Contractors who dig trenches, set kerbs and load soil with a truck loader crane need a hydraulic clamshell bucket grab with a rotator. It hangs from the crane's tip, bites into packed soil and gravel by its own closing force, turns to line up with the cut, and drops its load into a truck. It works outdoors all year in grit, water and frost, and is greased by the driver. A burst hose must not let the load fall.

We expect to sell 400 a year. It is a middle-priced product: buyers compare prices, but a grab that stands still costs them a crane and a crew.

The crane gives a jaw 110 mm wide with a 30 mm pin, and four hoses with G 3/8 ends, two for gripping and two for turning. Oil comes at 26 MPa in normal work, 32 MPa at most, and 25 to 75 l/min.

The maker is a medium-sized builder of crane attachments. It cuts, forms, welds, machines and paints steel, and has foundries, forges, moulders, heat treaters, platers, gear cutters and hydraulics dealers within reach.

| Need | Target or limit |
|---|---|
| Volume | 450 l |
| Cutting width | 800 mm |
| Opening between the lips | at least 1,250 mm |
| Hanging load | 3,000 kg |
| Closing force at each lip, 26 MPa | 25 kN through the whole bite |
| Closing time at 40 l/min | at most 4 s |
| Turning | endless; 1,000 N m at 32 MPa; never above 50 rpm |
| Free swing in the jaw's cross direction | at least 60° each way |
| Crane pin to lowest point, at any opening | at most 1,650 mm |
| Mass, complete | 380 kg |
| Life | 250,000 bites stalled at 26 MPa |

**Design reasoning**

**What the bite asks for**

Heights count from the shell pivots. The lip sits 667 mm from its pivot, so 25 kN there needs 16.7 kN m on each shell before friction. Three cases load the steel:

- a bite stalled at 26 MPa, again and again;
- the 3,000 kg load, hanging still;
- one shell wedged while the other is free, so that one shell's whole torque crosses to its neighbour.

**Closing two shells in little height**

| Layout | At the brief's limits | Verdict |
|---|---|---|
| Upright cylinder and crosshead | With the same bore, a 353 mm stroke needs about 550 mm between eyes when retracted. The carrier has 276 mm under its top, so the grab grows to about 1,750 mm | Too tall |
| One cylinder per shell | Same oil, but two rods, two glands and more hoses in the dirt | Dearer, more to damage |
| One level cylinder floating between levers on both shells | One force closes both shells | Chosen |

The lever pins stand 143 mm apart open and 496 mm apart shut. No eye-to-eye cylinder retracts to less than its own stroke. So each end carries a yoke that reaches 268 mm back along the cylinder to its pins.

An 85 mm bore gives 5,675 mm² × 26 MPa = 148 kN. The levers are 153 mm long. At best they give 148 × 0.153 = 22.6 kN m, or 31 kN at the lip after 8 % friction. Shut, the arm falls to 97 mm and the lip force to 20 kN. Holding 25 kN to the end would take a 96 mm bore and over a quarter more load on every pivot and weld. I keep 85 mm, so the shortfall stands until the levers are set 15° steeper on their tubes: shut, the arm is then 153 × sin 54.5° = 125 mm and the lip force 25 kN. That leaves nothing for more friction than 8 %, so it must be measured at the shut lips. Stroke, yokes and crossed link must be laid out again to keep 1,250 mm of opening.

The rod is 56 mm because its shoulder pushes the yoke round an M42 stud: 182 kN on 872 mm² is 208 MPa at 32 MPa. A 50 mm rod would bear 464 MPa there.

**Keeping the shells together**

A floating cylinder lets one shell hang back. Gear segments would keep the two exactly equal, but their teeth would run in grit. A crossed link between the levers costs two forged straps and two pins. It makes the shells equal when shut and, within a degree, when fully open; with the right shell at 26.6° the left stands at 22.2°, and near 45° it lags by 6°. Digging tolerates that.

**Shells, cross tubes and pivots**

The back plates and side walls are 4 mm wear steel. Thicker strips and rims guard the edges. Nine bolted teeth, five against four, interlock.

In each shell a 114.3 × 20 mm tube joins the levers to the pivot castings. Shut, it bends under 74 kN × 227 mm / 120,400 mm³ = 140 MPa at the lever hubs, and the toes of those welds are ground. A 12.5 mm wall would bring 183 MPa there and an estimated 350,000 bites, where this one gives 350,000 × (183 / 140)³ = 780,000.

The tube's ends are bored to 88 mm for the castings' spigots. When a bite stalls half open they see 245 × 73,600 / 95,100 = 190 MPa. Reckoned like the bearing plates, they last 330,000 × (210 / 190)³ = 446,000 bites. A 96 mm bore would bring 245 MPa and only 208,000 bites.

Shut, each pivot takes (148 + 22) / 2 = 85 kN; half open it is about 88 kN. Four 55 mm stub pins go in from outside, so each comes out alone. Their load acts 25 mm inside the carrier's bearing plates, which therefore bend as well as stretch. The bridge between the pivots is 50 mm thick and thins to 42 mm at the thrust faces. A simple sum gives about 210 MPa in it; 42 mm throughout would give about 300 MPa.

**Turning without winding up the hoses**

A geared slewing drive can give the torque, but every knock against a trench wall lands on its teeth. A direct vane motor slips instead. It sweeps 0.248 l a turn, which gives 1,075 N m at 32 MPa after 15 % losses. The crane's full flow would spin it at 100 to 300 rpm, so each motor port has a 1.3 mm orifice. The two in series pass about 10 l/min at 32 MPa, or 40 rpm.

The grip's oil crosses two sealed ring channels into bores in the shaft. Below that, two hoses run to the cylinder. A roller thrust bearing carries the load.

The grab hangs from a fork link on a 30 mm pin. With 3,000 kg and its own mass the pin bends under 16.9 kN × 29 mm / 2,650 mm³ = 185 MPa. Horns on the link stop the swing at 68°.

**Materials and processes**

| Pieces | Material | Process |
|---|---|---|
| Back plates, side walls, side strips, cutting edges | Wear steel 450 HB | Laser cut; back plates rolled; welded with preheat |
| Rims, carrier top, legs, webs, adapter plate, pin flag | S355 | Laser cut, welded |
| Bearing plates | S690QL | Cut from 50 mm plate, welded with preheat, then milled |
| Pivot blocks, levers, link | Cast steel | Sand cast, machined |
| Yokes | 42CrMo4 | Sand cast, milled, tempered |
| Teeth, straps | 42CrMo4 | Forged, machined, heat treated |
| Pivot pins; lever bushes | 16MnCr5 | Forged; turned; both case hardened and ground |
| Rod, rotator shaft, yoke and strap pins | 42CrMo4 | Turned; running faces hardened and ground |
| Cross pin, link pin | 42CrMo4 | Turned, zinc plated |
| Cross tubes | 690 MPa steel, 20 mm wall | Turned |
| Barrel, base, socket; port block | S355 | Turned; milled |
| Piston, gland, yoke nuts | C45 | Turned |
| Rotator head, lower housing | Ductile iron | Sand cast, machined, joint faces ground |
| Cam ring | Wear steel 450 HB | Milled, polished, lands ground |
| Vanes, shaft washer | 100Cr6 | Hardened, ground |
| Pivot and rotator bushes | Phosphor bronze | Turned |
| Oil line; vane springs | S235; spring steel | Bent; coiled |

At 400 grabs a year, patterns pay for the castings, which get 1° of draft or more. Forging dies pay for 3,600 teeth, 1,600 pivot pins and 800 straps; the teeth and straps get 6°. The cam ring is bought hard, so no quench distorts its cam.

**Oil, hoses and bought parts**

A pilot-operated check valve sits directly on the cylinder base, so a burst hose cannot release the grip. A rigid 12 mm line along the barrel feeds the rod side. At 32 MPa the barrel's 87 mm mouth bears about 230 MPa of hoop stress, before the notch of its port. The notch can more than double that, past the 355 MPa of S355, so the wall there must grow thicker or its life be worked out before release. Valves, hoses, fittings, seals, the thrust bearing's rollers and lower washer, the link's bushes, shims, nipples and fasteners are bought.

**Assembly and service**

1. Weld the carrier and the shells, machine the pivots, paint, then press in the bushes.
2. Bring the shells into the carrier and push the pivot pins in from outside.
3. Pin on the straps, slide the cylinder through the carrier, add the second yoke and pin both.
4. Bolt the adapter plate with its socket to the carrier. Choose the rotator's two shims, close it with twelve screws and drop its shaft into the socket.
5. Fit link and hoses, grease and test.

Teeth unbolt. Pivot, yoke and strap pins come out singly, and each has its own nipple.

**Check against the brief**

| Target | Verdict |
|---|---|
| 450 l | Met with no margin, filled to the sloping rims: 0.29 m² × 0.784 m × 2. Slurry runs over the rear rim at about 320 l |
| Cutting width 800 mm | Met at the edge |
| Opening 1,250 mm | Met as drawn: 1,430 mm. To be checked again with the steeper levers, which use up that margin |
| 3,000 kg | To be tested: 185 MPa in the link pin; the carrier is estimated at 205 MPa |
| 25 kN at each lip | Missed in the last 14° of closing: 29 kN open, 31 kN at best, 20 kN shut |
| Close in 4 s | Met: 353 mm at 117 mm/s is 3.0 s |
| 1,000 N m, endless | To be tested: 1,075 N m with 15 % losses; the target allows 21 % |
| 50 rpm | To be tested: about 40 rpm, and more if the orifices flow freely; above 50 they must be made smaller |
| Swing 60° | Met: 68° |
| Height 1,650 mm | Met: 1,475 mm at the lowest tooth position |
| 380 kg | Missed: the pieces add up to about 452 kg |
| Burst hose | To be tested |
| Jaw 110 mm, 30 mm pin, four G 3/8 hoses | Met in size: 108 mm eye, 30 mm bushes, four G 3/8 nuts. The nuts need male hose ends, which the buyer must confirm |
| Grit, water, frost; greased by the driver | To be tested. Eleven nipples serve the pins; pivots, rod and rotator are sealed, yoke and strap pins have only grease. Their wear in grit must be tested, and steels and seals checked for the coldest day |
| 250,000 stalled bites | Missed on paper: about 113,000 at the pivot casting's neck. To be tested: estimated 330,000 at the bearing plates, 446,000 at the tube's ends, 780,000 at the tube welds. Yokes, levers and the barrel's port are still to be reckoned |
| Middle price | Not costed: pieces and hours must be priced for 400 a year |

The weak spots are my own trade-offs:

- The extra mass sits in pivots, tubes and carrier, where it buys life. I see no cheap way to shed 72 kg, so I ask the buyer: can the crane carry 452 kg, and a little more for stouter castings?
- The neck of the pivot casting may see 300 MPa when a bite stalls half open. Reckoned like the bearing plates, the neck lasts only 330,000 × (210 / 300)³ = 113,000 bites. It must grow thicker until it stays under 200 MPa, which on paper gives 330,000 × (210 / 200)³ = 380,000 bites.
- With one shell wedged, the link carries about 240 kN at 26 MPa and its pins bend at about 440 MPa. The pivots beside it can then take about 240 kN too. About 165 kN of that pulls along the bearing plate, which sees about 210 × 165 / 85 = 410 MPa. S355 could bend for good there, so both plates are cut from S690QL, dearer but good for 690 MPa. The tubes are of steel as strong: their 20 mm wall sees 240 kN × 227 mm / 120,400 mm³ = 450 MPa, where 12.5 mm would see 590 MPa. At 32 MPa plate and tubes see 505 and 554 MPa, and the necks must still be made thick enough not to yield at 295 kN.
- The pivot screws make the grab 836 mm wide, and the castings stand proud from 370 mm above the lip. A deeper trench must be cut wider. Unless the buyer can live with that, the pivots must move in by at least 18 mm a side and the faces of the castings by 10 mm.
- At 75 l/min the oil runs at 25 m/s through the 8 mm hose ends; about 40 l/min suits the grab better. As it opens, the returning oil reaches 44 m/s. The brief allows 75 l/min, so hoses, ends and the grab's other oil ways must grow, unless the buyer can limit the flow.
- The rotator has no brake and creeps under a steady torque. If trials show it drifting out of line with the cut, it needs one.

I have yet to draw the thicker necks and the steeper levers into the model that follows. The necks hold up its release, for a shell could drop if they fail, and so do the levers and the barrel's port; mass, width and oil flow wait for the buyer's answer.

design.py (build123d, millimetres) builds the pieces and their assembly, and ends with product, the parts list, where each made piece names the folder of its shop programs. Its other words: bodies: what moves as one, the first standing still; joins: how the copies of a body hold; joints: a tree, each at 0 in the pose drawn; holds_by: the pair that keeps a setting, or hand, or load; stops: copies that meet at the end of a range; loops: pins that close a linkage; followers: pushed along until they touch; springs: their two ends; cables: drawn only; order: each copy with the way it comes from, and how far; show: about six seconds of the product at work; stands: false if it is held, hung or bolted down; mounted: what a wall, door or bench holds; part_of: the larger machine; digs: goes into the ground; carries: the load of its use; yearly: how many are made in a year; spec: the ratings, loads, sizes and flows of such a product; turn: leaves its place by turning; drives: what moves each axis; tools: tool points with their payload. Part 1 of 3:

FILE: design.py
import functools
import itertools
import math

from build123d import *


# ---------------------------------------------------------------- fits
RUN = 0.06  # least play of a pin in its bush or bore, off the pin
PRESS = 0.09  # a bush is this much larger than its seat
BUSH_OVER = 0.12  # and its bore this much oversize, for it closes as it is pressed in
LEAD = 1  # lead-in chamfer
DRAFT = 1.5  # of sand castings
FORGE_DRAFT = 6
BLEND = 3  # inside corners of castings
SEAM = 4  # bevel along the welds that show on the shells; the beads that fill them are not drawn
BREAK = 0.5  # open cut edges are broken before painting
SNUG, SNUG_OVER = 0.06, 0.08  # press and bore oversize of the rotator's two thin bushes
JOURNAL_UNDER = 0.02  # its ground journals are this much under size

# ---------------------------------------------------------------- shells: x outward from the pivot, y up, drawn shut
WIDTH = 800
PIVOT_X = 130  # from the middle to each pivot
BOWL_CENTRE, BOWL_R = (-35, 20), 658  # outside of the back plate
BOWL_FROM, BOWL_TO = 5, 61  # its ends, in degrees from straight down
WALL_T = 4  # back plate and side walls
BAND_T, BAND_H, BAND_L, BAND_SLOPE = 8, 58, 485, 23
BAND_OVER = 6  # the rim stands out past the inside of the back plate
STRIP_T, STRIP_W = 10, 110
MOUTH_TOP, STRIP_PEAK = (-PIVOT_X, -111), (-105, -68)
BLOCK_T, BLOCK_TIP_Y, BLOCK_TIP_W = 12, -293, 26
EDGE_T, EDGE_W, EDGE_PROUD = 15, 153, 5
EDGE_EAR = 112  # from the lip to the ears that carry the side walls
BEVEL_ANGLE, BEVEL_LAND = 20, 4
TOOTH_PITCH, TOOTH_W, TOOTH_TIP, TOOTH_TAIL = 172, 56, -72, 146
TOOTH_PARTING, TOOTH_BELLY = -14, (33, -27)
TOOTH_HOLES, TOOTH_HOLE_D = (58, 116), 17.5  # from the lip
TOOTH_SEAT, TOOTH_SEAT_D, TOOTH_SINK = -16, 35, -16.7  # top of the countersunk heads, and rim of their seats
LEFT_TEETH, RIGHT_TEETH = 5, 4
TUBE_D, TUBE_WALL, TUBE_PLAY = 114.3, 20, 0.4
TUBE_AT = (0, -13)  # the tube lies under the pivot, to clear the barrel when the grab is shut
TUBE_END_BORE, TUBE_END_L = 88, 130
TUBE_SPIGOT, SPIGOT_PLAY = 8, 1.5  # the block's cast spigot guides the tube; its shoulder has room for a fillet weld of 7
TUBE_BEVEL = 12  # each end is welded right through, with the spigot as backing, and capped with that fillet
SEAT_R = 78  # the pivot block's hollow round the carrier
BLOCK_SHOULDER = (-84, -34)
RIDGE_H, RIDGE_KNEE, RIDGE_END = 10, -172, -285
BOSS_R, BOSS_L, BOSS_HOLE_D = 67, 48, 54  # the hole clears the pin's tip and stays inside the spigot
SHELF_DEPTH, SHELF_KNEE, SHELF_END, SHELF_R = 88, -71, -122, BOSS_R + 4  # the shelf carries the boss
SHELF_CORNERS = [(-104, -62), (-58, SHELF_END - 10), (16, SHELF_END - 10), (60, -88), (80, -48)]  # from the mouth to the rim
NECK_R, NECK_SINK = 22, 6  # the hollow is round at its floor, which lies below the thrust face to clear the bearing plate
THRUST_PAD_D = 94
LEVER_R, LEVER_ANGLE, LEVER_Y, LEVER_T = 153, 39.5, 104, 25
LEVER_EYE_R, LEVER_ROOT_R, LEVER_HUB_R, LEVER_HUB_L = 47, 64, 72, 70
HUB_BEVEL = 4  # a groove in each mouth of the hub, which is filled and capped with a fillet weld of 6
PANEL_AT, PANEL_L, PANEL_W, PANEL_DEPTH = 90, 46, 60, 5
UPPER_EYE, LOWER_EYE, STRAP_EYE_R = (125, 84), (120, 186), 39  # radius and angle of the compensation pins
PIN_D, LEVER_BUSH_D, LEVER_BUSH_L = 35, 45, 29
STRAP_T, STRAP_W, STRAP_WEB, STRAP_PLAY = 16, 42, 11, 0.2
STRAP_HEAD_D, STRAP_HEAD_T, STRAP_RECESS_D = 46, 5, 20
CLIP_GROOVE_D, CLIP_T = 33, 1.5  # circlip DIN 471 35

# ---------------------------------------------------------------- carrier: heights from the pivots
CARRIER_H, CARRIER_W, CARRIER_IN = 288, 210, 358
TOP_T, LEG_T, WEB_T = 12, 10, 15
BEARING_IN, BEARING_T, BEARING_LEAD = 356, 42, 2  # the plates' inner faces are milled after welding, and have a lead-in for the shells
SWELL_T, SWELL_X, SWELL_END = 8, 45, 80  # the overhung pins bend the bridge between them, so it is thicker on its inner side, and ramps down to the thrust faces
CAP_SEAT_R, CAP_SEAT = 74, 2
CAP_SEAT_BREAK_L = 56  # of the broken edge where a seat runs out at the top
LEG_KNEE, LEG_KNEE_R, LEG_FOOT = 171, 20, (168, 66)
LEG_HOLES, LEG_HOLE_D, DRAIN_R = [(85, 263), (85, 230)], 14, 15
BEARING_R, BRIDGE_Z, BRIDGE_FILLET = 72, -4, 30
WEB_SLOPE, WEB_TOP_X, WEB_L, WEB_CROWN, WEB_FOOT = 58, 34, 212, 46, 35
PIVOT_D, PIVOT_L = 55, 86
PIVOT_BUSH_D, PIVOT_BUSH_L = 70, 41
THRUST_D, THRUST_T, THRUST_PLAY = 88, 3, 0.5  # the bush's flange takes the end thrust
DIRT_RING_D, DIRT_RING_T = 65, 4  # a lip seal on the pin, in the mouth of the bush
CAP_THREAD, CAP_CORE = 26, 31  # blind holes
CAP_D, CAP_T, CAP_SCREW_R, CAP_NOTCH_D, CAP_NOTCH_H = 126, 15, 48, 28, 7
CAP_RECESS_D, CAP_RECESS_H, CAP_HOLE_D = 30, 8, 15.5
ADAPTER_W, ADAPTER_T, ADAPTER_CORNER, ADAPTER_PITCH = 190, 20, 14, 150
SOCKET_D, SOCKET_H, SOCKET_BORE, SOCKET_NOTCH_R = 116, 84, 68, 23  # takes a 68 mm rotator shaft
SOCKET_PILOT_D, SOCKET_PILOT_H = 90, 5
ADAPTER_DOWEL_D, ADAPTER_DOWEL_L = 10, 20
CROSS_PIN_D, CROSS_PIN_Z, CROSS_PIN_END = 40, 347, 79
CROSS_HEAD_D, CROSS_HEAD_T = 48, 8
LOCK_PIN_D, LOCK_PIN_Y, LOCK_PIN_LEAN = 10, 65, 10

# ---------------------------------------------------------------- yokes: x outward from the lever pin
YOKE_EYE_R, YOKE_H, YOKE_END = 45, 70, 331
YOKE_SIDE, YOKE_SEAT, YOKE_TAIL_W = 138, 135.5, 100
YOKE_IN, YOKE_WAIST, YOKE_THROAT = 71, 86, 60
YOKE_WEB_IN, YOKE_WEB_OUT, YOKE_PAD = 268, 300, 2
YOKE_SLOT, YOKE_SLOT_END, YOKE_SEAT_D = 33, 87, 70  # the slots stay as cast
RECESS_H, RECESS_START, RECESS_FRONT, RECESS_BACK = 52, 108, 96, 65
HORN_H, HORN_W, HORN_X = 122, 92, 273
FLANGE_D, FLANGE_T, FLANGE_SCREW_R, FLANGE_RECESS_D, FLANGE_RECESS_H = 82, 5, 32, 28, 4
STUD_D, STUD_END, STUD_THREAD = 42, 353, 58  # M42 x 2
COLLAR_D, COLLAR_T = 84, 17
YOKE_NUT_AF, YOKE_NUT_H = 65, 26
BASE_DOWEL_D, BASE_DOWEL_L, BASE_DOWEL_Y = 6, 16, 28  # keeps the valve upright in its yoke; it lies beside the stud, where the yoke is bent least

# ---------------------------------------------------------------- cylinder: x from the left lever pin
BORE, BARREL_D, ROD_D = 85, 100, 56
PINS_OPEN, STROKE = 143, 391  # lever pins with the piston on the base; the lips meet 38 before the piston reaches the gland
BASE_D, BASE_FRONT, BASE_SPIGOT, BASE_BEVEL = 100, -183, 12, 5
BASE_FLAT, BASE_FLAT_END = 36, -195  # the valve's flat stops short of the weld, which has a full shoulder all round
BASE_POCKET_D, BASE_POCKET_L = 58, 36
BARREL_END, GLAND_THREAD_D, GLAND_THREAD_L = 344, 90, 24  # M90 x 2
GLAND_SEAT_D = 87  # the port opens into this wider mouth, so the piston's seal goes by it untouched
GLAND_NOSE_D, GLAND_NOSE_L, GLAND_FLANGE, GLAND_SPANNER_R = 77, 15, 12, 42
TOMMY_X, TOMMY_D = 248, 16  # cross hole for the bar that holds the rod while its nuts are tightened; it never enters the wiper
PISTON_L, PISTON_BORE, PISTON_THREAD_D, PISTON_THREAD_L = 46, 34, 30, 34
PISTON_NUT_AF, PISTON_NUT_H, PISTON_NUT_INSERT = 46, 24.3, 8.3  # ISO 10512 M30 x 2
GUIDE_T, GUIDE_W = 2.5, 9.7  # guide bands
PISTON_SEAL_ID, PISTON_SEAL_W = 69.5, 6.3
ROD_SEAL_D, ROD_SEAL_H, SEAL_GROOVE_W, WIPER_D, WIPER_H = 71, 10, 10.3, 64, 5
VALVE_X, VALVE_W, VALVE_H = (-264, -197), 60, 43
VALVE_STEP, VALVE_SCREW_SEAT = (-233, 70), 66  # its lower end takes the hoses; the screws' heads are sunk
HOSE_PORT, VALVE_PORT_X, VALVE_SCREW_Y = (-248, 15), -224, 21
OIL_D, HOSE_BORE = 10, 8  # oil ways of the grip, and the bore of a hose end
LINE_D, LINE_WALL, LINE_Z = 12, 1.5, 66
LINE_DIP, LINE_SLANT, LINE_BEND_R, LINE_LEG = 9, 8, 30, 48  # it steps down onto the barrel between its fittings
PORT_X, PORT_BLOCK_L, PORT_BLOCK_W = 272, 32, 28
G38, G12 = (16.66, 1.337), (20.96, 1.814)  # pipe threads ISO 228: diameter, pitch
STUD_L, PORT_DEPTH = 12, 18  # threaded stud of a fitting, and the hole for it
HOSE_D, FERRULE_D, FERRULE_L, ELBOW_R = 19, 22, 35, 14

# ---------------------------------------------------------------- rotator: heights from the pivots
RING_Z, RING_H, RING_D = 482, 28, 177
LOWER_D, LOWER_H, LOWER_RIM, LOWER_NECK_D = 180, 57, 10, 92
HEAD_D, HEAD_RIM, HEAD_CONE, HEAD_NECK_D = 182, 40, 58, 112
LUG_W, LUG_R, LUG_FOOT, LUG_PIN_Z = 84, 44, 56, 112  # the standard 84 mm lug for a 30 mm pin
BOLT_R, BOLT_N, BOLT_SEAT, BOLT_SEAT_D = 77, 12, 14, 19
DOWEL_D, DOWEL_L = 8, 50
STOP_W, STOP_FOOT, STOP_TOP = 39, (91.65, 34), (84, 52)  # pads on which the link's horns land
FACE_RING_ID, FACE_RING_CORD = 133, 2.5  # O-rings on both faces of the cam ring
ROTOR_R, LOBE_R, LOBE_FILLET, LAND_ANGLE = 53, 65, 15, 13
SIDE_PLAY, LAND_PLAY, LIFT_PLAY = 0.03, 0.04, 0.02  # of the rotor on each face and on each land, and of the shaft under its top bush
VANES, VANE_T, VANE_L, SLOT_R = 6, 10, 24, 28
# A groove parts each vane's tip into two lips, and two holes lead its pressure under the vane: on a ramp only the springs press it out
TIP_GROOVE_W, TIP_GROOVE_DEPTH, LIP_R, VANE_HOLE_D = 5, 1.5, 1, 3
SPRING_D, SPRING_WIRE, SPRING_FREE, SPRING_COILS = 7.5, 0.9, 51, 24
SPRING_HOLE_D, SPRING_IN_VANE, SPRING_IN_ROTOR, SPRING_ROWS = 8, 16, 11, (-7, 7)
SHAFT_D, SHAFT_FOOT, SHAFT_RAMP, SHAFT_TOP = 70, 312, (422.5, 426), 595  # the ramp leads it into its seals, above the hose ports
JOURNAL_D, JOURNAL_RAMP, SWIVEL_BORE = 50, (67, 71), 50.2  # only the seals touch this journal; heights above the cam ring
CHANNELS, CHANNEL_D, CHANNEL_W = (31, 53), 57, 10.5  # ring channels of the grip, in the head
WAIST_W, WAIST_DEPTH, WAIST_RAMP = 11, 1, 2.5  # the shaft's cross holes lie in waists, below the lips of the seals
SWIVEL_SEALS, ROTARY_SEAL_H, ROTARY_SEAL_W = (20, 42, 64), 5.5, 4.2  # grooves for rotary seals
SHAFT_PORT_Z, SHAFT_PORT_FACE, SHAFT_PORT_D = 408, 31, 28  # spot faces to ISO 1179-1
SHAFT_BORE_Y, SHAFT_BORE_STEP, BORE_PLUG = 9, 110, (12, 1.5)  # the two long oil bores, the depth of their wider part, and their plugs
THRUST_OD, THRUST_ROLLER_D, HOUSING_WASHER_T, SHIM_T = 95, 7.5, 5.25, 0.5  # roller thrust bearing 81114
SHAFT_WASHER_D, SHAFT_WASHER_T, SHAFT_WASHER_PRESS = 71, 8, 0.03  # its upper race, which also shuts the lower ends of the vane slots
TOP_JOURNAL_D, TOP_BUSH_D, TOP_BUSH_L, TOP_BUSH_FLOOR = 40, 47, 16, 3  # a cup that guides the shaft's top and takes upward thrust
TOP_SHIM_ID, TOP_SHIM_OD = 20, 46  # behind the cup
SHAFT_BUSH_D, SHAFT_BUSH_L, SHAFT_BUSH_Z = 75, 18, -40
SHAFT_SEAL_Z, SHAFT_WIPER_Z, SHAFT_WIPER_D, SHAFT_WIPER_H = -44.6, -55, 78, 4  # below the cam ring
HEAD_PORTS = [(-30, 24, 88), (30, 24, 88), (-36, 56, 84), (36, 56, 84)]  # crane ports: direction, height over the cam ring, radius of the seat
PORT_BOSS_R, PORT_SEAT_D = 19, 33
ORIFICE_D, ORIFICE_L = 1.3, 3  # in the adapters of the two motor ports; they limit the speed of turning
MOTOR_PLUGS = [(-88, 22), (88, 11)]  # plugged drillings to the far lobe ports: direction, height
GAUGE_PLUGS, PLUG_SUNK = [(-60, 22), (-46, 32)], 2.5  # test points of the motor and of the grip
PLUG_THREAD, PLUG_CORES, PLUG_SLANT = 12, (42, 42, 14, 14), 3  # depths of the plugs' holes, and what they run through before their slanting mouths are full
DUCT_D, DUCT_Y, FEED_D, VENT_D = 6, 40, 5, 4
DUCT_SPOT_D, DUCT_SPOT_DEPTH = 11, 26  # a spot face in the port's floor, square to the steep duct, starts its drill
KIDNEY_R, KIDNEY_W, KIDNEY_DEPTH, KIDNEY_FROM, KIDNEY_TO = 55.5, 6, 4, 18, 61  # a port over each ramp of the cam
LUG_NIPPLE_Z, LUG_NIPPLE_FACE, LUG_NIPPLE_D = 102, 40, 18
LINK_PIN_D, LINK_BUSH_D, LINK_BUSH_L = 30, 34, 30
LUG_FACE, LUG_BUSH_L, LUG_FLANGE_D, LUG_FLANGE_T = 40, 26, 42, 2  # flanged bushes in the lug
LINK_L, LINK_T, LINK_GAP, LINK_W = 145, 54, 94, 141
LINK_BRIDGE, LINK_SHOULDER, LINK_NECK = 49, 62, 106
LINK_EYE_R, LINK_EYE_L, LINK_HORN_H, LINK_SWING = 39, 108, 105, 68
LINK_FACE, LINK_HEAD_D, LINK_HEAD_T, LINK_TIP_D, LINK_TIP_L = 67.5, 38, 5, 14, 20
FLAG_T, FLAG_R, FLAG_END_R, FLAG_SCREW = 6, 24, 13, (35, 12)  # the flag keeps the pin in, and from turning

# ---------------------------------------------------------------- pose
RIGHT_OPEN = 26.6
HOUSING_TURN = -6  # of the rotator on its shaft


def polar(r, angle, centre=(0, 0)):
    return (centre[0] + r * math.cos(math.radians(angle)), centre[1] + r * math.sin(math.radians(angle)))


def shell_point(side, eye, opened):
    """Where an eye (radius, angle) of the left (-1) or right (1) shell stands, from the middle between the pivots."""
    x, z = polar(eye[0], eye[1] + opened, (PIVOT_X, 0))
    return (side * x, z)


def heading(a, b):
    return math.degrees(math.atan2(b[1] - a[1], b[0] - a[0]))


STRAP_L = math.dist(shell_point(1, UPPER_EYE, 0), shell_point(-1, LOWER_EYE, 0))


def left_open(right):
    """The left shell's angle that the compensation link gives."""
    x, z = shell_point(1, UPPER_EYE, right)
    span = math.hypot(x + PIVOT_X, z)
    corner = math.degrees(math.acos((span**2 + LOWER_EYE[0] ** 2 - STRAP_L**2) / (2 * span * LOWER_EYE[0])))
    return 180 + corner - heading((-PIVOT_X, 0), (x, z)) - LOWER_EYE[1]


def lever_pins(right):
    return shell_point(-1, (LEVER_R, LEVER_ANGLE), left_open(right)), shell_point(1, (LEVER_R, LEVER_ANGLE), right)


LEFT_OPEN = left_open(RIGHT_OPEN)
PINS_POSED, PINS_SHUT = math.dist(*lever_pins(RIGHT_OPEN)), math.dist(*lever_pins(0))
RIGHT_FULL = min((k / 100 for k in range(6000, 9000)), key=lambda a: abs(math.dist(*lever_pins(a)) - PINS_OPEN))

BOWL_IN = BOWL_R - WALL_T
LIP = polar(-EDGE_W, BOWL_FROM, polar(BOWL_R + EDGE_PROUD, BOWL_FROM - 90, BOWL_CENTRE))
BOWL_TOP = polar(BOWL_IN, BOWL_TO - 90, BOWL_CENTRE)
BAND_FOOT = polar(-BAND_L, -BAND_SLOPE, BOWL_TOP)
BAND_HEAD = polar(BAND_H, 90 - BAND_SLOPE, BAND_FOOT)
STRIP_BACK = STRIP_W - PIVOT_X
BLOCK_TIP = [(STRIP_BACK - BLOCK_TIP_W, BLOCK_TIP_Y), (STRIP_BACK, BLOCK_TIP_Y)]
BOSS_FACE = BEARING_IN - THRUST_T - THRUST_PLAY - WIDTH / 2  # from the outside of the shell
BOSS_END, HOLLOW_FLOOR = BOSS_FACE - BOSS_L - TUBE_SPIGOT, BOSS_FACE - NECK_SINK
TUBE_L = WIDTH + 2 * (BOSS_FACE - BOSS_L)
ADAPTER_DOWELS = [(-ADAPTER_PITCH / 2, 0), (ADAPTER_PITCH / 2, 0)]
ADAPTER_HOLES = [(x * ADAPTER_PITCH / 2, y * ADAPTER_PITCH / 2) for x in (-1, 1) for y in (-1, 1)]
CAP_SCREWS = [polar(CAP_SCREW_R, a) for a in (90, 210, 330)]
BOLTS = [polar(BOLT_R, (k + 0.5) * 360 / BOLT_N) for k in range(BOLT_N)]
DOWELS = [(-BOLT_R, 0), (BOLT_R, 0)]
VANE_ANGLES = [k * 360 / VANES + HOUSING_TURN for k in range(VANES)]
VANE_LIFT = LOBE_R - ROTOR_R
VANE_OUT = [VANE_LIFT if 2 * k % VANES else 0 for k in range(VANES)]  # two vanes stand on the lands, four in the lobes
HEAD_Z = RING_Z + RING_H
YOKE_FACE = YOKE_WEB_OUT + YOKE_PAD
BASE_FACE = BASE_FRONT + BASE_SPIGOT
PISTON_X = BASE_FACE - PINS_OPEN  # the piston's back, from the right lever pin
GLAND_X = BASE_FACE + PISTON_L + STROKE
SPRING_L = LOBE_R - VANE_L + SPRING_IN_VANE - SLOT_R + SPRING_IN_ROTOR
PRESSED_L = SPRING_L - VANE_LIFT
FITTING_L, FITTING_SOCKET = 28, 14  # cutting-ring fitting: outside the port, and how far the tube goes in
LINE_X = (VALVE_X[1] + FITTING_L - FITTING_SOCKET, PORT_X - PORT_BLOCK_L / 2 - 4 - FITTING_L + FITTING_SOCKET)
BELOW, ABOVE = (Align.CENTER, Align.CENTER, Align.MAX), (Align.CENTER, Align.CENTER, Align.MIN)


def edge_point(along, up):
    """A point of the shell, from the lip along the cutting edge and up from its underside."""
    return polar(up, 90 + BOWL_FROM, polar(along, BOWL_FROM, LIP))


def teeth_at(count):
    return [(k - (count - 1) / 2) * TOOTH_PITCH for k in range(count)]


def turned(profile, axis=Axis.Z):
    """The solid of revolution of (radius, length) points."""
    with BuildPart() as part:
        with BuildSketch(Plane.XZ):
            Polygon(*[(r, z) if axis == Axis.Z else (z, r) for r, z in profile], align=None)
        revolve(axis=axis)
    return part.part


def sleeve(inside, outside, length, edge=0.0):
    with BuildPart() as part:
        Cylinder(outside / 2, length, align=ABOVE)
        Cylinder(inside / 2, length, align=ABOVE, mode=Mode.SUBTRACT)
        if edge:
            chamfer(part.edges().filter_by(GeomType.CIRCLE), edge)
    return part.part


def drilling(at, way, d, depth, point=118):
    """The room that a drill leaves: full diameter to depth, then its point."""
    tip = d / 2 / math.tan(math.radians(point / 2))
    return Plane(at, z_dir=way).location * turned([(0, -2), (d / 2, -2), (d / 2, depth), (0, depth + tip)])


def tapping(at, way, d, pitch, thread, depth):
    """A blind tapped hole: the thread at its major diameter, and the core hole beyond."""
    core = d - pitch
    return Plane(at, z_dir=way).location * turned([(0, -2), (d / 2, -2), (d / 2, thread), (core / 2, thread), (core / 2, depth), (0, depth + 0.3 * core)])


def grooves(r, root, spans):
    """Profile points of square grooves in a cylinder of radius r."""
    return [p for a, b in spans for p in ((r, a), (root, a), (root, b), (r, b))]


def inside_corners(part):
    """The sharp inside edges of a casting, which take a fillet."""
    sides = {}
    for face in part.faces():
        for edge in face.edges():
            sides.setdefault(edge, []).append(face.normal_at(edge @ 0.5))
    return [e for e, n in sides.items() if len(n) == 2 and n[0].get_angle(n[1]) > 15 and part.is_inside(e @ 0.5 + (n[0] - n[1]).normalized() * 0.3)]


def edges_along(plate, points):
    """The edges of both faces of a plate that run from one of the points to the next."""
    middles = [(Vector(a) + Vector(b)) / 2 for a, b in itertools.pairwise(points)]
    return plate.edges().filter_by(lambda e: any(math.hypot(e.center().X - m.X, e.center().Y - m.Y) < 0.01 for m in middles))


def drafted(outline, height, draft=DRAFT):
    """An outline drawn up and down from the parting, with draft."""
    with BuildPart() as part:
        extrude(outline, amount=height, both=True, taper=draft)
    return part.part


def seam(start, end, face, side=1):
    """The wedge that a weld bevel takes off a plate's edge. The plate lies to the left; side is 1 on an upper face and -1 on a lower one."""
    along = (Vector(end) - Vector(start)).normalized()
    with BuildPart() as wedge:
        with BuildSketch(Plane(Vector(*start, face) - along * 40, x_dir=(-along.Y, along.X, 0), z_dir=along)):
            Polygon(*[(x * SEAM, side * z * SEAM) for x, z in ((-0.5, -1.5), (4, 3), (-0.5, 3))][::side], align=None)
        extrude(amount=math.dist(start, end) + 80)
    return wedge.part


# ================================================================ shells
def make_back_plate():
    with BuildPart() as plate:
        with BuildSketch():
            with BuildLine():
                outer = CenterArc(BOWL_CENTRE, BOWL_R, BOWL_FROM - 90, BOWL_TO - BOWL_FROM)
                inner = CenterArc(BOWL_CENTRE, BOWL_IN, BOWL_FROM - 90, BOWL_TO - BOWL_FROM)
                Line(outer @ 0, inner @ 0)
                Line(outer @ 1, inner @ 1)
            make_face()
        extrude(amount=WIDTH / 2, both=True)
        chamfer(plate.edges().filter_by(GeomType.CIRCLE), BREAK)
    return plate.part


def make_side_wall():
    start = polar(BOWL_IN, BOWL_FROM - 90, BOWL_CENTRE)
    step = edge_point(EDGE_W, EDGE_T)
    foot = (STRIP_BACK, step[1] - (step[0] - STRIP_BACK) * math.tan(math.radians(BOWL_FROM)))
    with BuildPart() as wall:
        with BuildSketch():
            with BuildLine():
                Polyline(BOWL_TOP, BAND_FOOT, BLOCK_TIP[1], foot, step, start)
                RadiusArc(start, BOWL_TOP, -BOWL_IN)
            make_face()
        extrude(amount=WALL_T, dir=(0, 0, 1))
    return wall.part


STRIP_OPEN = [*BLOCK_TIP[::-1], STRIP_PEAK, MOUTH_TOP, *[(x, LIP[1] + (x - LIP[0]) * math.tan(math.radians(BOWL_FROM))) for x in (-PIVOT_X, STRIP_BACK)]]  # all but the bevelled seam


def strip_blank():
    with BuildPart() as strip:
        with BuildSketch():
            Polygon(*STRIP_OPEN, align=None)
        extrude(amount=STRIP_T)
    return strip.part


STRIP_SEAM = ((STRIP_BACK, LIP[1]), BLOCK_TIP[1])
BAND_END = BAND_L + BAND_OVER - BAND_T
BAND_SEAM = ((0, 0), (BAND_END, 0))
RIM_SEAMS = [((WIDTH / 2, 0), (WIDTH / 2, BAND_H)), ((-WIDTH / 2, BAND_H), (-WIDTH / 2, 0))]


def make_side_strip():
    with BuildPart() as strip:
        add(strip_blank())
        chamfer(edges_along(strip.part, STRIP_OPEN), BREAK)
        add(seam(*STRIP_SEAM, STRIP_T), mode=Mode.SUBTRACT)
        add(seam(*STRIP_SEAM, 0, -1), mode=Mode.SUBTRACT)
    return strip.part


def band_blank():
    return Box(BAND_END, BAND_H, BAND_T, align=Align.MIN)


def make_rim_band():
    with BuildPart() as band:
        add(band_blank())
        chamfer(band.edges().filter_by(Axis.X).group_by(Axis.Y)[-1], BREAK)
        add(seam(*BAND_SEAM, BAND_T), mode=Mode.SUBTRACT)
    return band.part


def rim_blank():
    return Box(WIDTH, BAND_H, BAND_T, align=(Align.CENTER, Align.MIN, Align.MIN))


def make_rear_rim():
    with BuildPart() as rim:
        add(rim_blank())
        chamfer(rim.edges().filter_by(Axis.X), BREAK)
        for corner in RIM_SEAMS:
            add(seam(*corner, BAND_T), mode=Mode.SUBTRACT)
    return rim.part


EDGE_BACK = [(EDGE_EAR, -WIDTH / 2), (EDGE_W, -WIDTH / 2), (EDGE_W, WIDTH / 2), (EDGE_EAR, WIDTH / 2)]  # ears and back


def edge_blank(teeth):
    """The cutting edge as it is cut from plate: x from the lip, y along it."""
    with BuildPart() as edge:
        Box(EDGE_W, WIDTH, EDGE_T, align=(Align.MIN, Align.CENTER, Align.MIN))
        with Locations((0, -WIDTH / 2), (0, WIDTH / 2)):  # room for the side strips
            Box(2 * EDGE_EAR, 2 * STRIP_T, 2 * EDGE_T, mode=Mode.SUBTRACT)
        with Locations(*[(x, y, EDGE_T) for x in TOOTH_HOLES for y in teeth_at(teeth)]):
            Hole(TOOTH_HOLE_D / 2)
    return edge.part


def cutting_edge(teeth):
    run = (EDGE_T - BEVEL_LAND) / math.tan(math.radians(BEVEL_ANGLE))
    with BuildPart() as edge:
        add(edge_blank(teeth))
        chamfer(edges_along(edge.part, EDGE_BACK) + edge.edges().group_by(Axis.X)[0].sort_by(Axis.Z)[:1], BREAK)
        with BuildSketch(Plane.XZ):
            Polygon((0, BEVEL_LAND), (run, EDGE_T), (0, EDGE_T), align=None)
        extrude(amount=WIDTH / 2, both=True, mode=Mode.SUBTRACT)
    return edge.part


def make_left_edge():
    return cutting_edge(LEFT_TEETH)


def make_right_edge():
    return cutting_edge(RIGHT_TEETH)


def tooth_forging():
    with BuildPart() as tooth:
        with BuildSketch(Plane.XY.offset(TOOTH_PARTING)):
            with Locations(((TOOTH_TIP + TOOTH_TAIL) / 2, 0)):
                RectangleRounded(TOOTH_TAIL - TOOTH_TIP, TOOTH_W, 5)
        extrude(amount=20, both=True, taper=FORGE_DRAFT)
        with BuildSketch(Plane.XZ):
            Polygon((TOOTH_TIP, TOOTH_PARTING - 3), TOOTH_BELLY, (TOOTH_TAIL, TOOTH_PARTING - 3), (TOOTH_TAIL, 0), (0, 0), (TOOTH_TIP, TOOTH_PARTING + 2), align=None)
        extrude(amount=TOOTH_W, both=True, mode=Mode.INTERSECT)
        fillet([e for f in tooth.faces() if abs(f.normal_at().Z) > 0.9 for e in f.edges() if e.length < TOOTH_W - 15 or abs(e.center().Y) > 1 or not -60 < e.center().X < 140], 1.5)
    return tooth.part


def make_tooth():
    sink = (TOOTH_SEAT_D - TOOTH_HOLE_D) / 2
    with BuildPart() as tooth:
        add(tooth_forging())
        with Locations(*[(x, 0) for x in TOOTH_HOLES]):
            add(turned([(0, -40), (TOOTH_SEAT_D / 2, -40), (TOOTH_SEAT_D / 2, TOOTH_SINK), (TOOTH_HOLE_D / 2, TOOTH_SINK + sink), (TOOTH_HOLE_D / 2, 1), (0, 1)]), mode=Mode.SUBTRACT)
    return tooth.part


def block_outline():
    """The pivot block's plate, which is let into the side of the shell."""
    with BuildSketch() as outline:
        Polygon(*BLOCK_TIP, BAND_FOOT, BAND_HEAD, polar(-60, -BAND_SLOPE, BAND_HEAD), (-50, -45), BLOCK_SHOULDER, STRIP_PEAK, align=None)
        Circle(SEAT_R, mode=Mode.SUBTRACT)
        ends = outline.vertices().filter_by(lambda v: abs(math.hypot(v.X, v.Y) - SEAT_R) < 0.01)
        fillet(ends, 14)
    return outline.sketch


@functools.cache
def block_casting():
    """z = 0 is the outside of the shell; the boss lies inside the carrier."""
    with BuildPart() as ridge:
        with BuildSketch() as foot:
            Polygon((-48, RIDGE_END), (-17, RIDGE_END), (-4, -180), (62, -58), (0, -30), (-93, -58), align=None)
            fillet(foot.vertices().sort_by_distance((-4, -180, 0))[0], 90)
            fillet(foot.vertices().filter_by(lambda v: v.Y < -270 or v.Y > -60 and abs(v.X) > 50), 12)
        extrude(amount=RIDGE_H, taper=40)
        with BuildSketch(Plane.YZ):
            Polygon((RIDGE_END - 5, 0), (0, 0), (0, RIDGE_H), (RIDGE_KNEE, RIDGE_H), align=None)
        extrude(amount=200, both=True, mode=Mode.INTERSECT)
        Cylinder(SEAT_R, 4 * RIDGE_H, mode=Mode.SUBTRACT)
    with BuildPart() as hollow:  # the carrier's bearing plate swings here
        with BuildSketch(Plane.XY.offset(HOLLOW_FLOOR)):
            with Locations((0, -90)):
                Rectangle(400, 290, align=(Align.CENTER, Align.MIN))
            add(block_outline(), mode=Mode.SUBTRACT)
        extrude(amount=-HOLLOW_FLOOR)
        fillet(hollow.edges().group_by(Axis.Z)[0].filter_by(lambda e: abs(e.center().X) < 100 and -80 < e.center().Y < 0), NECK_R)
    with BuildPart() as shelf:
        with BuildSketch(Plane.XY.offset(-BLOCK_T)) as foot:
            with BuildLine():
                start, end = (heading(TUBE_AT, p) + side * math.degrees(math.acos(SHELF_R / math.dist(TUBE_AT, p))) for p, side in ((SHELF_CORNERS[-1], 1), (SHELF_CORNERS[0], -1)))
                crown = CenterArc(TUBE_AT, SHELF_R, start, (end - start) % 360)
                Polyline(crown @ 1, *SHELF_CORNERS, crown @ 0)
            make_face()
            fillet(foot.vertices().filter_by(lambda v: v.Y < -40), 14)
        extrude(amount=BLOCK_T - SHELF_DEPTH, taper=4)
        with BuildSketch(Plane.YZ):
            Polygon((SHELF_END, -BLOCK_T), (SHELF_KNEE, -SHELF_DEPTH), (100, -SHELF_DEPTH), (100, -BLOCK_T), align=None)
        extrude(amount=200, both=True, mode=Mode.INTERSECT)
        add(hollow.part, mode=Mode.SUBTRACT)
    with BuildPart() as block:
        extrude(Pos(0, 0, -BLOCK_T) * block_outline(), amount=BLOCK_T, dir=(0, 0, 1), taper=DRAFT)
        add(ridge.part)
        add(shelf.part)
        with Locations(TUBE_AT):
            spigot, shoulder = (TUBE_END_BORE - SPIGOT_PLAY) / 2, BOSS_FACE - BOSS_L
            add(turned([(0, HOLLOW_FLOOR), (BOSS_R, HOLLOW_FLOOR), (BOSS_R - 1.2, shoulder), (spigot, shoulder), (spigot - LEAD, BOSS_END), (0, BOSS_END)]))
        add(turned([(0, HOLLOW_FLOOR), (THRUST_PAD_D / 2 + NECK_SINK, HOLLOW_FLOOR), (THRUST_PAD_D / 2, BOSS_FACE), (0, BOSS_FACE)]))
        for edge in itertools.pairwise([STRIP_PEAK, *BLOCK_TIP, BAND_FOOT]):
            add(seam(*edge, 0), mode=Mode.SUBTRACT)
    return block.part


def make_pivot_block():
    bush = PIVOT_BUSH_D / 2
    with BuildPart() as block:
        add(block_casting())
        with Locations((0, 0, BOSS_FACE)):
            CounterSinkHole(bush, bush + LEAD, PIVOT_BUSH_L + 1, 90)
            Hole(BOSS_HOLE_D / 2, BOSS_FACE - BOSS_END)
    return block.part


def make_mirrored_block():
    with BuildPart() as block:
        add(make_pivot_block())
        mirror(about=Plane.XY, mode=Mode.REPLACE)
    return block.part


TUBE_END_OUT = [(TUBE_D / 2 - TUBE_BEVEL, TUBE_L / 2), (TUBE_D / 2, TUBE_L / 2 - TUBE_BEVEL)]
TUBE_END_IN = [(TUBE_END_BORE / 2, TUBE_L / 2), (TUBE_END_BORE / 2, TUBE_L / 2 - TUBE_END_L), (TUBE_D / 2 - TUBE_WALL, TUBE_L / 2 - TUBE_END_L - 15)]


def make_cross_tube():
    half = TUBE_END_OUT[::-1] + TUBE_END_IN
    return turned(half + [(r, -z) for r, z in half[::-1]])


def lever_eyes(extra):
    return [polar(LEVER_R, LEVER_ANGLE)] + ([polar(*extra)] if extra else [])


def arm_outline(r0, centre, r1):
    """An arm from a hub of radius r0 at the origin to an eye of radius r1."""
    way, spread = heading((0, 0), centre), math.degrees(math.acos((r0 - r1) / math.hypot(*centre)))
    with BuildSketch() as arm:
        with BuildLine():
            hub = CenterArc((0, 0), r0, way + spread, 360 - 2 * spread)
            eye = CenterArc(centre, r1, way - spread, 2 * spread)
            Line(hub @ 1, eye @ 0)
            Line(eye @ 1, hub @ 0)
        make_face()
    return arm.sketch


@functools.cache
def lever_casting(extra):
    with BuildPart() as lever:
        with BuildSketch() as outline:
            with Locations(TUBE_AT):
                Circle(LEVER_HUB_R)
            for eye, r in zip(lever_eyes(extra), (LEVER_EYE_R, STRAP_EYE_R)):
                add(arm_outline(LEVER_ROOT_R, eye, r))
            if extra == UPPER_EYE:  # a web between the two eyes
                with Locations(lever_eyes(extra)[0]):
                    add(arm_outline(LEVER_EYE_R - 12, tuple(Vector(polar(*extra)) - Vector(lever_eyes(extra)[0]))[:2], STRAP_EYE_R - 8))
            ends = lambda v: [e.tangent_at(0 if (e @ 0 - Vector(v)).length < 0.01 else 1) for e in outline.edges() if min((e @ t - Vector(v)).length for t in (0, 1)) < 0.01]
            fillet([v for v in outline.vertices() if ends(v)[0].cross(ends(v)[1]).length > 0.05], 15)
        extrude(amount=LEVER_T / 2, both=True, taper=2 * DRAFT)
        fillet([e for f in lever.faces().filter_by(Plane.XY) for e in f.edges()], 3)
        with BuildSketch(Plane.XZ * Pos(0, 0, -TUBE_AT[1])) as hub:
            half = [(0, LEVER_HUB_L / 2), (LEVER_HUB_R - 8.5, LEVER_HUB_L / 2), (LEVER_HUB_R - 7.5, LEVER_T / 2), (LEVER_HUB_R - 4.2, LEVER_T / 2)]
            Polygon(*[(r, -z) for r, z in half], *half[::-1], align=None)
            fillet(hub.vertices().filter_by(lambda v: abs(v.X - half[2][0]) < 0.01), BLEND)
        revolve(axis=Axis(TUBE_AT, (0, 0, 1)))
        for side in (-1, 1):  # a sunk panel on each side of the arm
            with BuildSketch(Plane((*polar(PANEL_AT, LEVER_ANGLE), side * LEVER_T / 2), x_dir=(*polar(1, LEVER_ANGLE), 0), z_dir=(0, 0, -side))):
                RectangleRounded(PANEL_L, PANEL_W, 14)
            extrude(amount=PANEL_DEPTH, taper=40, mode=Mode.SUBTRACT)
    return lever.part


def lever(extra):
    with BuildPart() as part:
        add(lever_casting(extra))
        with Locations(TUBE_AT):
            Cylinder((TUBE_D + TUBE_PLAY) / 2, LEVER_HUB_L, mode=Mode.SUBTRACT)
        chamfer(part.edges(Select.LAST).filter_by(GeomType.CIRCLE), HUB_BEVEL)
        with Locations(*lever_eyes(extra)):
            Cylinder(LEVER_BUSH_D / 2, LEVER_T, mode=Mode.SUBTRACT)
            with Locations((0, 0, LEVER_T / 2)):
                Cone(LEVER_BUSH_D / 2, LEVER_BUSH_D / 2 + LEAD, LEAD, align=BELOW, mode=Mode.SUBTRACT)
    return part.part


def make_plain_lever():
    return lever(None)


def make_upper_lever():
    return lever(UPPER_EYE)


def make_lower_lever():
    return lever(LOWER_EYE)


def make_lever_bush():
    return sleeve(PIN_D + BUSH_OVER, LEVER_BUSH_D + PRESS, LEVER_BUSH_L, LEAD)


# z = 0 lies on the boss
PIVOT_BUSH_OUT = [((PIVOT_BUSH_D + PRESS) / 2 - LEAD, -PIVOT_BUSH_L), ((PIVOT_BUSH_D + PRESS) / 2, LEAD - PIVOT_BUSH_L), ((PIVOT_BUSH_D + PRESS) / 2, 0),
                  (THRUST_D / 2, 0), (THRUST_D / 2, THRUST_T - 1.5), (THRUST_D / 2 - 3, THRUST_T)]
PIVOT_BORE, DIRT_RING_Z = (PIVOT_D + BUSH_OVER) / 2, THRUST_T - DIRT_RING_T - 0.3
PIVOT_BUSH_IN = [(DIRT_RING_D / 2 + 0.3, THRUST_T), (DIRT_RING_D / 2, THRUST_T - 0.3), (DIRT_RING_D / 2, DIRT_RING_Z), (PIVOT_BORE + LEAD, DIRT_RING_Z), (PIVOT_BORE, DIRT_RING_Z - LEAD), (PIVOT_BORE, -PIVOT_BUSH_L)]
GREASE_GROOVE = (PIVOT_D + 2, -PIVOT_BUSH_L / 2 - 2, -PIVOT_BUSH_L / 2 + 2)


def make_pivot_bush():
    with BuildPart() as bush:
        add(turned(PIVOT_BUSH_OUT + PIVOT_BUSH_IN))
        add(turned(grooves(0, GREASE_GROOVE[0] / 2, [GREASE_GROOVE[1:]])), mode=Mode.SUBTRACT)
    return bush.part


def strap_forging(stock=0):
    with BuildPart() as strap:
        with BuildSketch() as outline:
            Rectangle(STRAP_L, STRAP_W)
            with GridLocations(STRAP_L, 0, 2, 1):
                Circle(STRAP_EYE_R)
            fillet(outline.vertices().filter_by(lambda v: abs(abs(v.Y) - STRAP_W / 2) < 0.01), 30)
        extrude(amount=STRAP_WEB / 2, both=True, taper=FORGE_DRAFT)
        fillet([e for f in strap.faces().filter_by(Plane.XY) for e in f.edges()], 2)
        with GridLocations(STRAP_L, 0, 2, 1):
            top, r = STRAP_T / 2 + stock, STRAP_EYE_R - 4
            add(turned([(0, -top), (r - 4 - stock, -top), (r, -STRAP_WEB / 2), (r, STRAP_WEB / 2), (r - 4 - stock, top), (0, top)]))
    return strap.part


def make_strap():
    with BuildPart() as strap:
        add(strap_forging())
        with GridLocations(STRAP_L, 0, 2, 1):
            Cylinder(PIN_D / 2, STRAP_T, mode=Mode.SUBTRACT)
            with Locations((0, 0, STRAP_T / 2)):
                Cone(PIN_D / 2, PIN_D / 2 + LEAD, LEAD, align=BELOW, mode=Mode.SUBTRACT)
    return strap.part


def grease_way(seat, reach, d):
    """A nipple's M10 x 1 hole from z = seat, and the way from it to the middle of a pin's bush at z = reach."""
    with BuildPart() as way:
        add(tapping((0, 0, seat), (0, 0, -1), 10, 1, 8, 12))
        add(drilling((0, 0, seat), (0, 0, -1), 6, seat - reach + 3))
        add(drilling((0, d / 2, reach), (0, -1, 0), 4, d / 2))
    return way.part


STRAP_GRIP = LEVER_BUSH_L + 2 * (STRAP_T + STRAP_PLAY)
STRAP_PIN = [(0, -STRAP_GRIP - 7), (PIN_D / 2 - 1.5, -STRAP_GRIP - 7), ((PIN_D - RUN) / 2, -STRAP_GRIP - 5.5), ((PIN_D - RUN) / 2, 0),
             (STRAP_HEAD_D / 2, 0), (STRAP_HEAD_D / 2, STRAP_HEAD_T - LEAD), (STRAP_HEAD_D / 2 - LEAD, STRAP_HEAD_T), (0, STRAP_HEAD_T)]
CLIP_GROOVE = (-STRAP_GRIP - CLIP_T - 0.2, -STRAP_GRIP - 0.1)


def make_strap_pin():
    with BuildPart() as pin:
        add(turned(STRAP_PIN))
        add(turned(grooves(PIN_D, CLIP_GROOVE_D / 2, [CLIP_GROOVE])), mode=Mode.SUBTRACT)
        with Locations((0, 0, STRAP_HEAD_T)):
            Cylinder(STRAP_RECESS_D / 2, FLANGE_RECESS_H, align=BELOW, mode=Mode.SUBTRACT)
        add(grease_way(STRAP_HEAD_T - FLANGE_RECESS_H, -STRAP_GRIP / 2, PIN_D), mode=Mode.SUBTRACT)
    return pin.part


# ================================================================ carrier
def top_blank():
    with BuildPart() as top:
        Box(CARRIER_W, 2 * CARRIER_IN, TOP_T, align=ABOVE)
        with Locations(*ADAPTER_HOLES):
            Hole(17.5 / 2)
    return top.part


def make_carrier_top():
    with BuildPart() as top:
        add(top_blank())
        chamfer(top.edges().filter_by(Axis.Y), BREAK)
        with Locations(*ADAPTER_DOWELS):
            Hole(ADAPTER_DOWEL_D / 2)
    return top.part


def leg_blank():
    half = [LEG_FOOT, (CARRIER_W / 2, LEG_KNEE), (CARRIER_W / 2, CARRIER_H)]
    with BuildPart() as leg:
        with BuildSketch() as outline:
            Polygon(*half, *[(-x, y) for x, y in half[::-1]], align=None)
            fillet(outline.vertices().filter_by(lambda v: abs(v.Y - LEG_KNEE) < 0.01), LEG_KNEE_R)
            with Locations(*[(side * x, y) for x, y in LEG_HOLES for side in (-1, 1)]):
                Circle(LEG_HOLE_D / 2, mode=Mode.SUBTRACT)
            with Locations((0, LEG_FOOT[1] - 3)):
                Circle(DRAIN_R, mode=Mode.SUBTRACT)
        extrude(amount=LEG_T)
    return leg.part


def make_carrier_leg():
    with BuildPart() as leg:
        add(leg_blank())
        chamfer([e for f in leg.faces().filter_by(Plane.XY) for e in f.edges() if e.center().Y > LEG_FOOT[1] + DRAIN_R], BREAK)
    return leg.part


def make_carrier_web():
    """One of two leaning arches under the top; y runs down its slope."""
    inner = CARRIER_IN - WEB_FOOT
    with BuildPart() as web:
        with BuildSketch():
            with BuildLine():
                Polyline((inner, WEB_L), (CARRIER_IN, WEB_L), (CARRIER_IN, 0), (-CARRIER_IN, 0), (-CARRIER_IN, WEB_L), (-inner, WEB_L))
                ThreePointArc((-inner, WEB_L), (0, WEB_CROWN), (inner, WEB_L))
            make_face()
        extrude(amount=WEB_T, dir=(0, 0, 1))
    return web.part


def bearing_outline():
    reach = math.dist(LEG_FOOT, (PIVOT_X, 0))
    touch = polar(BEARING_R, heading((PIVOT_X, 0), LEG_FOOT) - math.degrees(math.acos(BEARING_R / reach)), (PIVOT_X, 0))
    under = (PIVOT_X - math.sqrt(BEARING_R**2 - BRIDGE_Z**2), BRIDGE_Z)
    with BuildSketch() as outline:
        with BuildLine():
            Polyline((0, LEG_FOOT[1]), LEG_FOOT, touch)
            ThreePointArc(touch, (PIVOT_X, -BEARING_R), under)
            Line(under, (0, BRIDGE_Z))
            mirror(about=Plane.YZ)
        make_face()
        fillet(outline.vertices().filter_by(lambda v: abs(abs(v.X) - under[0]) < 0.01), BRIDGE_FILLET)
    return outline.sketch


def bearing_rims():
    """The arcs of the outline round the pivots, where the seats of the caps run out."""
    return bearing_outline().edges().filter_by(GeomType.CIRCLE).sort_by(SortBy.LENGTH)[-2:]

def make_bearing_plate():
    """z = 0 lies on its inner faces, which take the shells' end thrust."""
    seat, end = BEARING_T - CAP_SEAT, PIVOT_X + BEARING_R
    with BuildPart() as plate:
        extrude(Pos(0, 0, -SWELL_T) * bearing_outline(), amount=SWELL_T + BEARING_T, dir=(0, 0, 1))
        chamfer(plate.edges().group_by(Axis.Z)[0].filter_by(lambda e: e.center().Y < LEG_FOOT[1] - 1), SWELL_T + BEARING_LEAD)
        with BuildSketch(Plane.XZ):
            Polygon((SWELL_X, -SWELL_T), (end, -SWELL_T), (end, 0), (SWELL_END, 0), align=None)
            mirror(about=Plane.YZ)
        extrude(amount=BEARING_R, both=True, mode=Mode.SUBTRACT)
        chamfer(plate.edges().group_by(Axis.Z)[-1], BREAK)
        for rim in bearing_rims():
            start = rim @ 0 + Vector(0, 0, seat)
            with BuildSketch(Plane(start, x_dir=rim @ 0 - rim.arc_center, z_dir=(rim @ 0 - rim.arc_center).cross(Vector(0, 0, 1)))):
                Polygon((-2 * BREAK, BREAK), (BREAK, -2 * BREAK), (BREAK, BREAK), align=None)
            sweep(path=Pos(0, 0, seat) * rim, mode=Mode.SUBTRACT)
        for x in (-PIVOT_X, PIVOT_X):
            with Locations((x, 0, seat)):
                add(turned([(0, 0), (CAP_SEAT_R, 0), (CAP_SEAT_R, CAP_SEAT - BREAK), (CAP_SEAT_R + 2 * BREAK, CAP_SEAT + BREAK), (0, CAP_SEAT + BREAK)]), mode=Mode.SUBTRACT)
                CounterSinkHole(PIVOT_D / 2, PIVOT_D / 2 + LEAD, counter_sink_angle=90)
                with Locations((0, LEG_FOOT[1])):
                    Box(CAP_SEAT_BREAK_L, BREAK * math.sqrt(2), BREAK * math.sqrt(2), rotation=(45, 0, 0), mode=Mode.SUBTRACT)
            for u, v in CAP_SCREWS:
                add(tapping((x + u, v, seat), (0, 0, -1), 14, 2, CAP_THREAD, CAP_CORE), mode=Mode.SUBTRACT)
    return plate.part


PIVOT_PIN = [(0, -PIVOT_L), (PIVOT_D / 2 - 2, -PIVOT_L), ((PIVOT_D - RUN) / 2, -PIVOT_L + 2), ((PIVOT_D - RUN) / 2, 0),
             (CAP_D / 2, 0), (CAP_D / 2, CAP_T - 3), (CAP_D / 2 - 3, CAP_T), (0, CAP_T)]
PIVOT_GREASE_Z = CAP_SEAT - BEARING_T - THRUST_PLAY - THRUST_T - PIVOT_BUSH_L / 2


def make_pivot_pin():
    with BuildPart() as pin:
        add(turned(PIVOT_PIN))
        with BuildSketch(Plane.XY.offset(CAP_T)):
            with PolarLocations(CAP_D / 2, 3, start_angle=90):
                SlotCenterToCenter(CAP_D - 2 * CAP_SCREW_R, CAP_NOTCH_D)
        extrude(amount=-CAP_NOTCH_H, mode=Mode.SUBTRACT)
        with Locations((0, 0, CAP_T)):
            Cylinder(CAP_RECESS_D / 2, CAP_RECESS_H, align=BELOW, mode=Mode.SUBTRACT)
            with Locations(*CAP_SCREWS):
                Hole(CAP_HOLE_D / 2)
        add(grease_way(CAP_T - CAP_RECESS_H, PIVOT_GREASE_Z, PIVOT_D), mode=Mode.SUBTRACT)
    return pin.part


def adapter_blank():
    with BuildPart() as plate:
        with BuildSketch():
            RectangleRounded(ADAPTER_W, ADAPTER_W, ADAPTER_CORNER)
            Circle(SOCKET_PILOT_D / 2 + 0.25, mode=Mode.SUBTRACT)
            with Locations(*ADAPTER_HOLES):
                Circle(17.5 / 2, mode=Mode.SUBTRACT)
        extrude(amount=ADAPTER_T)
    return plate.part


ADAPTER_DOWEL_HOLES = [((x, y, 0), (0, 0, 1), ADAPTER_DOWEL_D + 0.2, ADAPTER_DOWEL_L / 2 + 1) for x, y in ADAPTER_DOWELS]


def make_adapter_plate():
    with BuildPart() as plate:
        add(adapter_blank())
        chamfer(plate.faces().sort_by(Axis.Z)[-1].outer_wire().edges(), BREAK)
        for hole in ADAPTER_DOWEL_HOLES:
            add(drilling(*hole), mode=Mode.SUBTRACT)
    return plate.part


SOCKET_Z = CARRIER_H + ADAPTER_T
SOCKET_OUT = [(SOCKET_PILOT_D / 2 - LEAD, -SOCKET_PILOT_H), (SOCKET_PILOT_D / 2, LEAD - SOCKET_PILOT_H), (SOCKET_PILOT_D / 2, 0), (SOCKET_D / 2 + SEAM, 0), (SOCKET_D / 2 + SEAM, 1),
              (SOCKET_D / 2, SEAM + 2), (SOCKET_D / 2, SOCKET_H - 2), (SOCKET_D / 2 - 2, SOCKET_H)]
SOCKET_IN = [(SOCKET_BORE / 2 + LEAD, SOCKET_H), (SOCKET_BORE / 2, SOCKET_H - LEAD), (SOCKET_BORE / 2, LEAD - SOCKET_PILOT_H), (SOCKET_BORE / 2 + LEAD, -SOCKET_PILOT_H)]


def make_socket():
    with BuildPart() as socket:
        add(turned(SOCKET_OUT + SOCKET_IN))
        with BuildSketch(Plane.XZ):
            with Locations((0, CROSS_PIN_Z - SOCKET_Z)):
                Circle(CROSS_PIN_D / 2)
            with Locations((0, SHAFT_PORT_Z - SOCKET_Z)):  # room for the hose nuts
                Circle(SOCKET_NOTCH_R)
        extrude(amount=SOCKET_D, both=True, mode=Mode.SUBTRACT)
    return socket.part


CROSS_PIN = [(0, -CROSS_PIN_END), (CROSS_PIN_D / 2 - 3, -CROSS_PIN_END), (CROSS_PIN_D / 2 - 0.05, 3 - CROSS_PIN_END), (CROSS_PIN_D / 2 - 0.05, SOCKET_D / 2), (CROSS_HEAD_D / 2, SOCKET_D / 2),
             (CROSS_HEAD_D / 2, SOCKET_D / 2 + CROSS_HEAD_T - 2), (CROSS_HEAD_D / 2 - 2, SOCKET_D / 2 + CROSS_HEAD_T), (0, SOCKET_D / 2 + CROSS_HEAD_T)]


def make_cross_pin():
    with BuildPart() as pin:
        add(turned(CROSS_PIN))
        with Locations(Plane.XZ * Pos(0, -LOCK_PIN_Y)):
            Cylinder((LOCK_PIN_D + 0.5) / 2, CROSS_PIN_D, mode=Mode.SUBTRACT)
    return pin.part


# ================================================================ yokes and cylinder
def yoke_recess():
    """The hollow between the ribs, on both sides and round the end."""
    slant = math.degrees(math.atan2(RECESS_FRONT - RECESS_BACK, YOKE_WEB_OUT - RECESS_START))
    floor = Plane((RECESS_START, RECESS_FRONT, 0), x_dir=(*polar(1, -slant), 0), z_dir=(*polar(1, 90 - slant), 0))
    with BuildPart() as recess:
        with BuildSketch(floor):
            SlotOverall(400, 2 * RECESS_H - 8, align=(Align.MIN, Align.CENTER))
        extrude(amount=90, taper=-5)
        fillet(recess.faces().sort_by(Axis(floor.origin, floor.z_dir))[0].edges(), 9)
        mirror(about=Plane.XZ)
        with BuildSketch(Plane.XZ):
            Polygon((YOKE_WEB_OUT, 4 - RECESS_H), (YOKE_WEB_OUT + 90, -4 - RECESS_H), (YOKE_WEB_OUT + 90, RECESS_H + 4), (YOKE_WEB_OUT, RECESS_H - 4), align=None)
        extrude(amount=RECESS_BACK + 12, both=True)
        with BuildSketch():  # the corners of the end wall are round
            with Locations((YOKE_WEB_OUT - 5, -RECESS_BACK), (YOKE_WEB_OUT - 5, RECESS_BACK)):
                Rectangle(12, 20)
            with Locations((YOKE_WEB_OUT - 12.5, 10.5 - RECESS_BACK), (YOKE_WEB_OUT - 12.5, RECESS_BACK - 10.5)):
                Circle(13, mode=Mode.SUBTRACT)
        extrude(amount=RECESS_H - 5, both=True)
    return recess.part


@functools.cache
def yoke_blank():
    """The yoke as the pattern has it, before the recess is cored."""
    with BuildSketch() as plan:
        half = [(-60, YOKE_SIDE), (130, YOKE_SIDE), (YOKE_END, YOKE_TAIL_W - 8)]
        Polygon(*[(x, -y) for x, y in half], *half[::-1], align=None)
        fillet(plan.vertices().filter_by(lambda v: v.X == 130), 400)
        fillet(plan.vertices().filter_by(lambda v: v.X == YOKE_END), 50)
    with BuildSketch() as throat:
        half = [(-70, YOKE_IN), (YOKE_SLOT_END, YOKE_IN), (YOKE_SLOT_END + 14, YOKE_WAIST), (YOKE_WEB_IN - 3, YOKE_THROAT)]
        Polygon(*[(x, -y) for x, y in half], *half[::-1], align=None)
        fillet(throat.vertices().filter_by(lambda v: v.X > 0), 8)
    with BuildSketch() as slots:
        with Locations((YOKE_SLOT_END, -LEVER_Y), (YOKE_SLOT_END, LEVER_Y)):
            RectangleRounded(200, YOKE_SLOT, 12, align=(Align.MAX, Align.CENTER))
    with BuildPart() as yoke:
        with BuildSketch(Plane.XZ) as side:
            with BuildLine():
                nose = CenterArc((0, 0), YOKE_EYE_R, 95.5, 169)
                Polyline(nose @ 0, (145, YOKE_H - 10), (200, YOKE_H + 1), (YOKE_END + 10, YOKE_H - 6), (YOKE_END + 10, 6 - YOKE_H), (200, -YOKE_H - 1), (145, 10 - YOKE_H), nose @ 1)
            make_face()
            fillet(side.vertices().filter_by(lambda v: 100 < v.X < 250), 200)
        extrude(amount=YOKE_SIDE + 10, both=True)
        add(drafted(plan.sketch, YOKE_H + 10), mode=Mode.INTERSECT)
        rim = [e for e in yoke.edges() if abs(e.center().Z) > 5 and abs(e.tangent_at(0.5).Z) < 0.9 and (abs(e.tangent_at(0.5).Y) < 0.99 or e.center().X > YOKE_END - 5) or e.center().X < -20 and abs(e.center().Y) > 100 and e.length < 150]
        fillet(rim, 6)
        extrude(throat.sketch, amount=YOKE_H + 10, both=True, taper=-DRAFT, mode=Mode.SUBTRACT)
        extrude(slots.sketch, amount=YOKE_H, both=True, taper=-1, mode=Mode.SUBTRACT)
    with BuildPart() as horn:
        with BuildSketch(Plane.YZ.offset(HORN_X)) as fin:
            Polygon((-HORN_W / 2, YOKE_H - 8), (HORN_W / 2, YOKE_H - 8), (0, HORN_H + 26), align=None)
            fillet(fin.vertices().sort_by(Axis.Y)[-1], 23)
        extrude(amount=40)
        with BuildSketch(Plane.XZ):
            Polygon((HORN_X, YOKE_H - 8), (HORN_X + 30, YOKE_H - 8), (HORN_X + 12, HORN_H + 4), (HORN_X + 3, HORN_H + 4), align=None)
        extrude(amount=HORN_W, both=True, mode=Mode.INTERSECT)
        fillet([e for e in horn.edges() if e.center().Z > YOKE_H and abs(e.tangent_at(0.5).X) < 0.9], 3.5)
    with BuildPart() as whole:
        add(yoke.part)
        add(horn.part)
        fillet(inside_corners(whole.part), 5)
    return whole.part


@functools.cache
def yoke_casting():
    with BuildPart() as yoke:
        add(yoke_blank())
        add(yoke_recess(), mode=Mode.SUBTRACT)
        add(turned([(0, YOKE_WEB_OUT - 1), (COLLAR_D / 2 + 2, YOKE_WEB_OUT - 1), (COLLAR_D / 2, YOKE_FACE), (0, YOKE_FACE)], Axis.X))
    return yoke.part
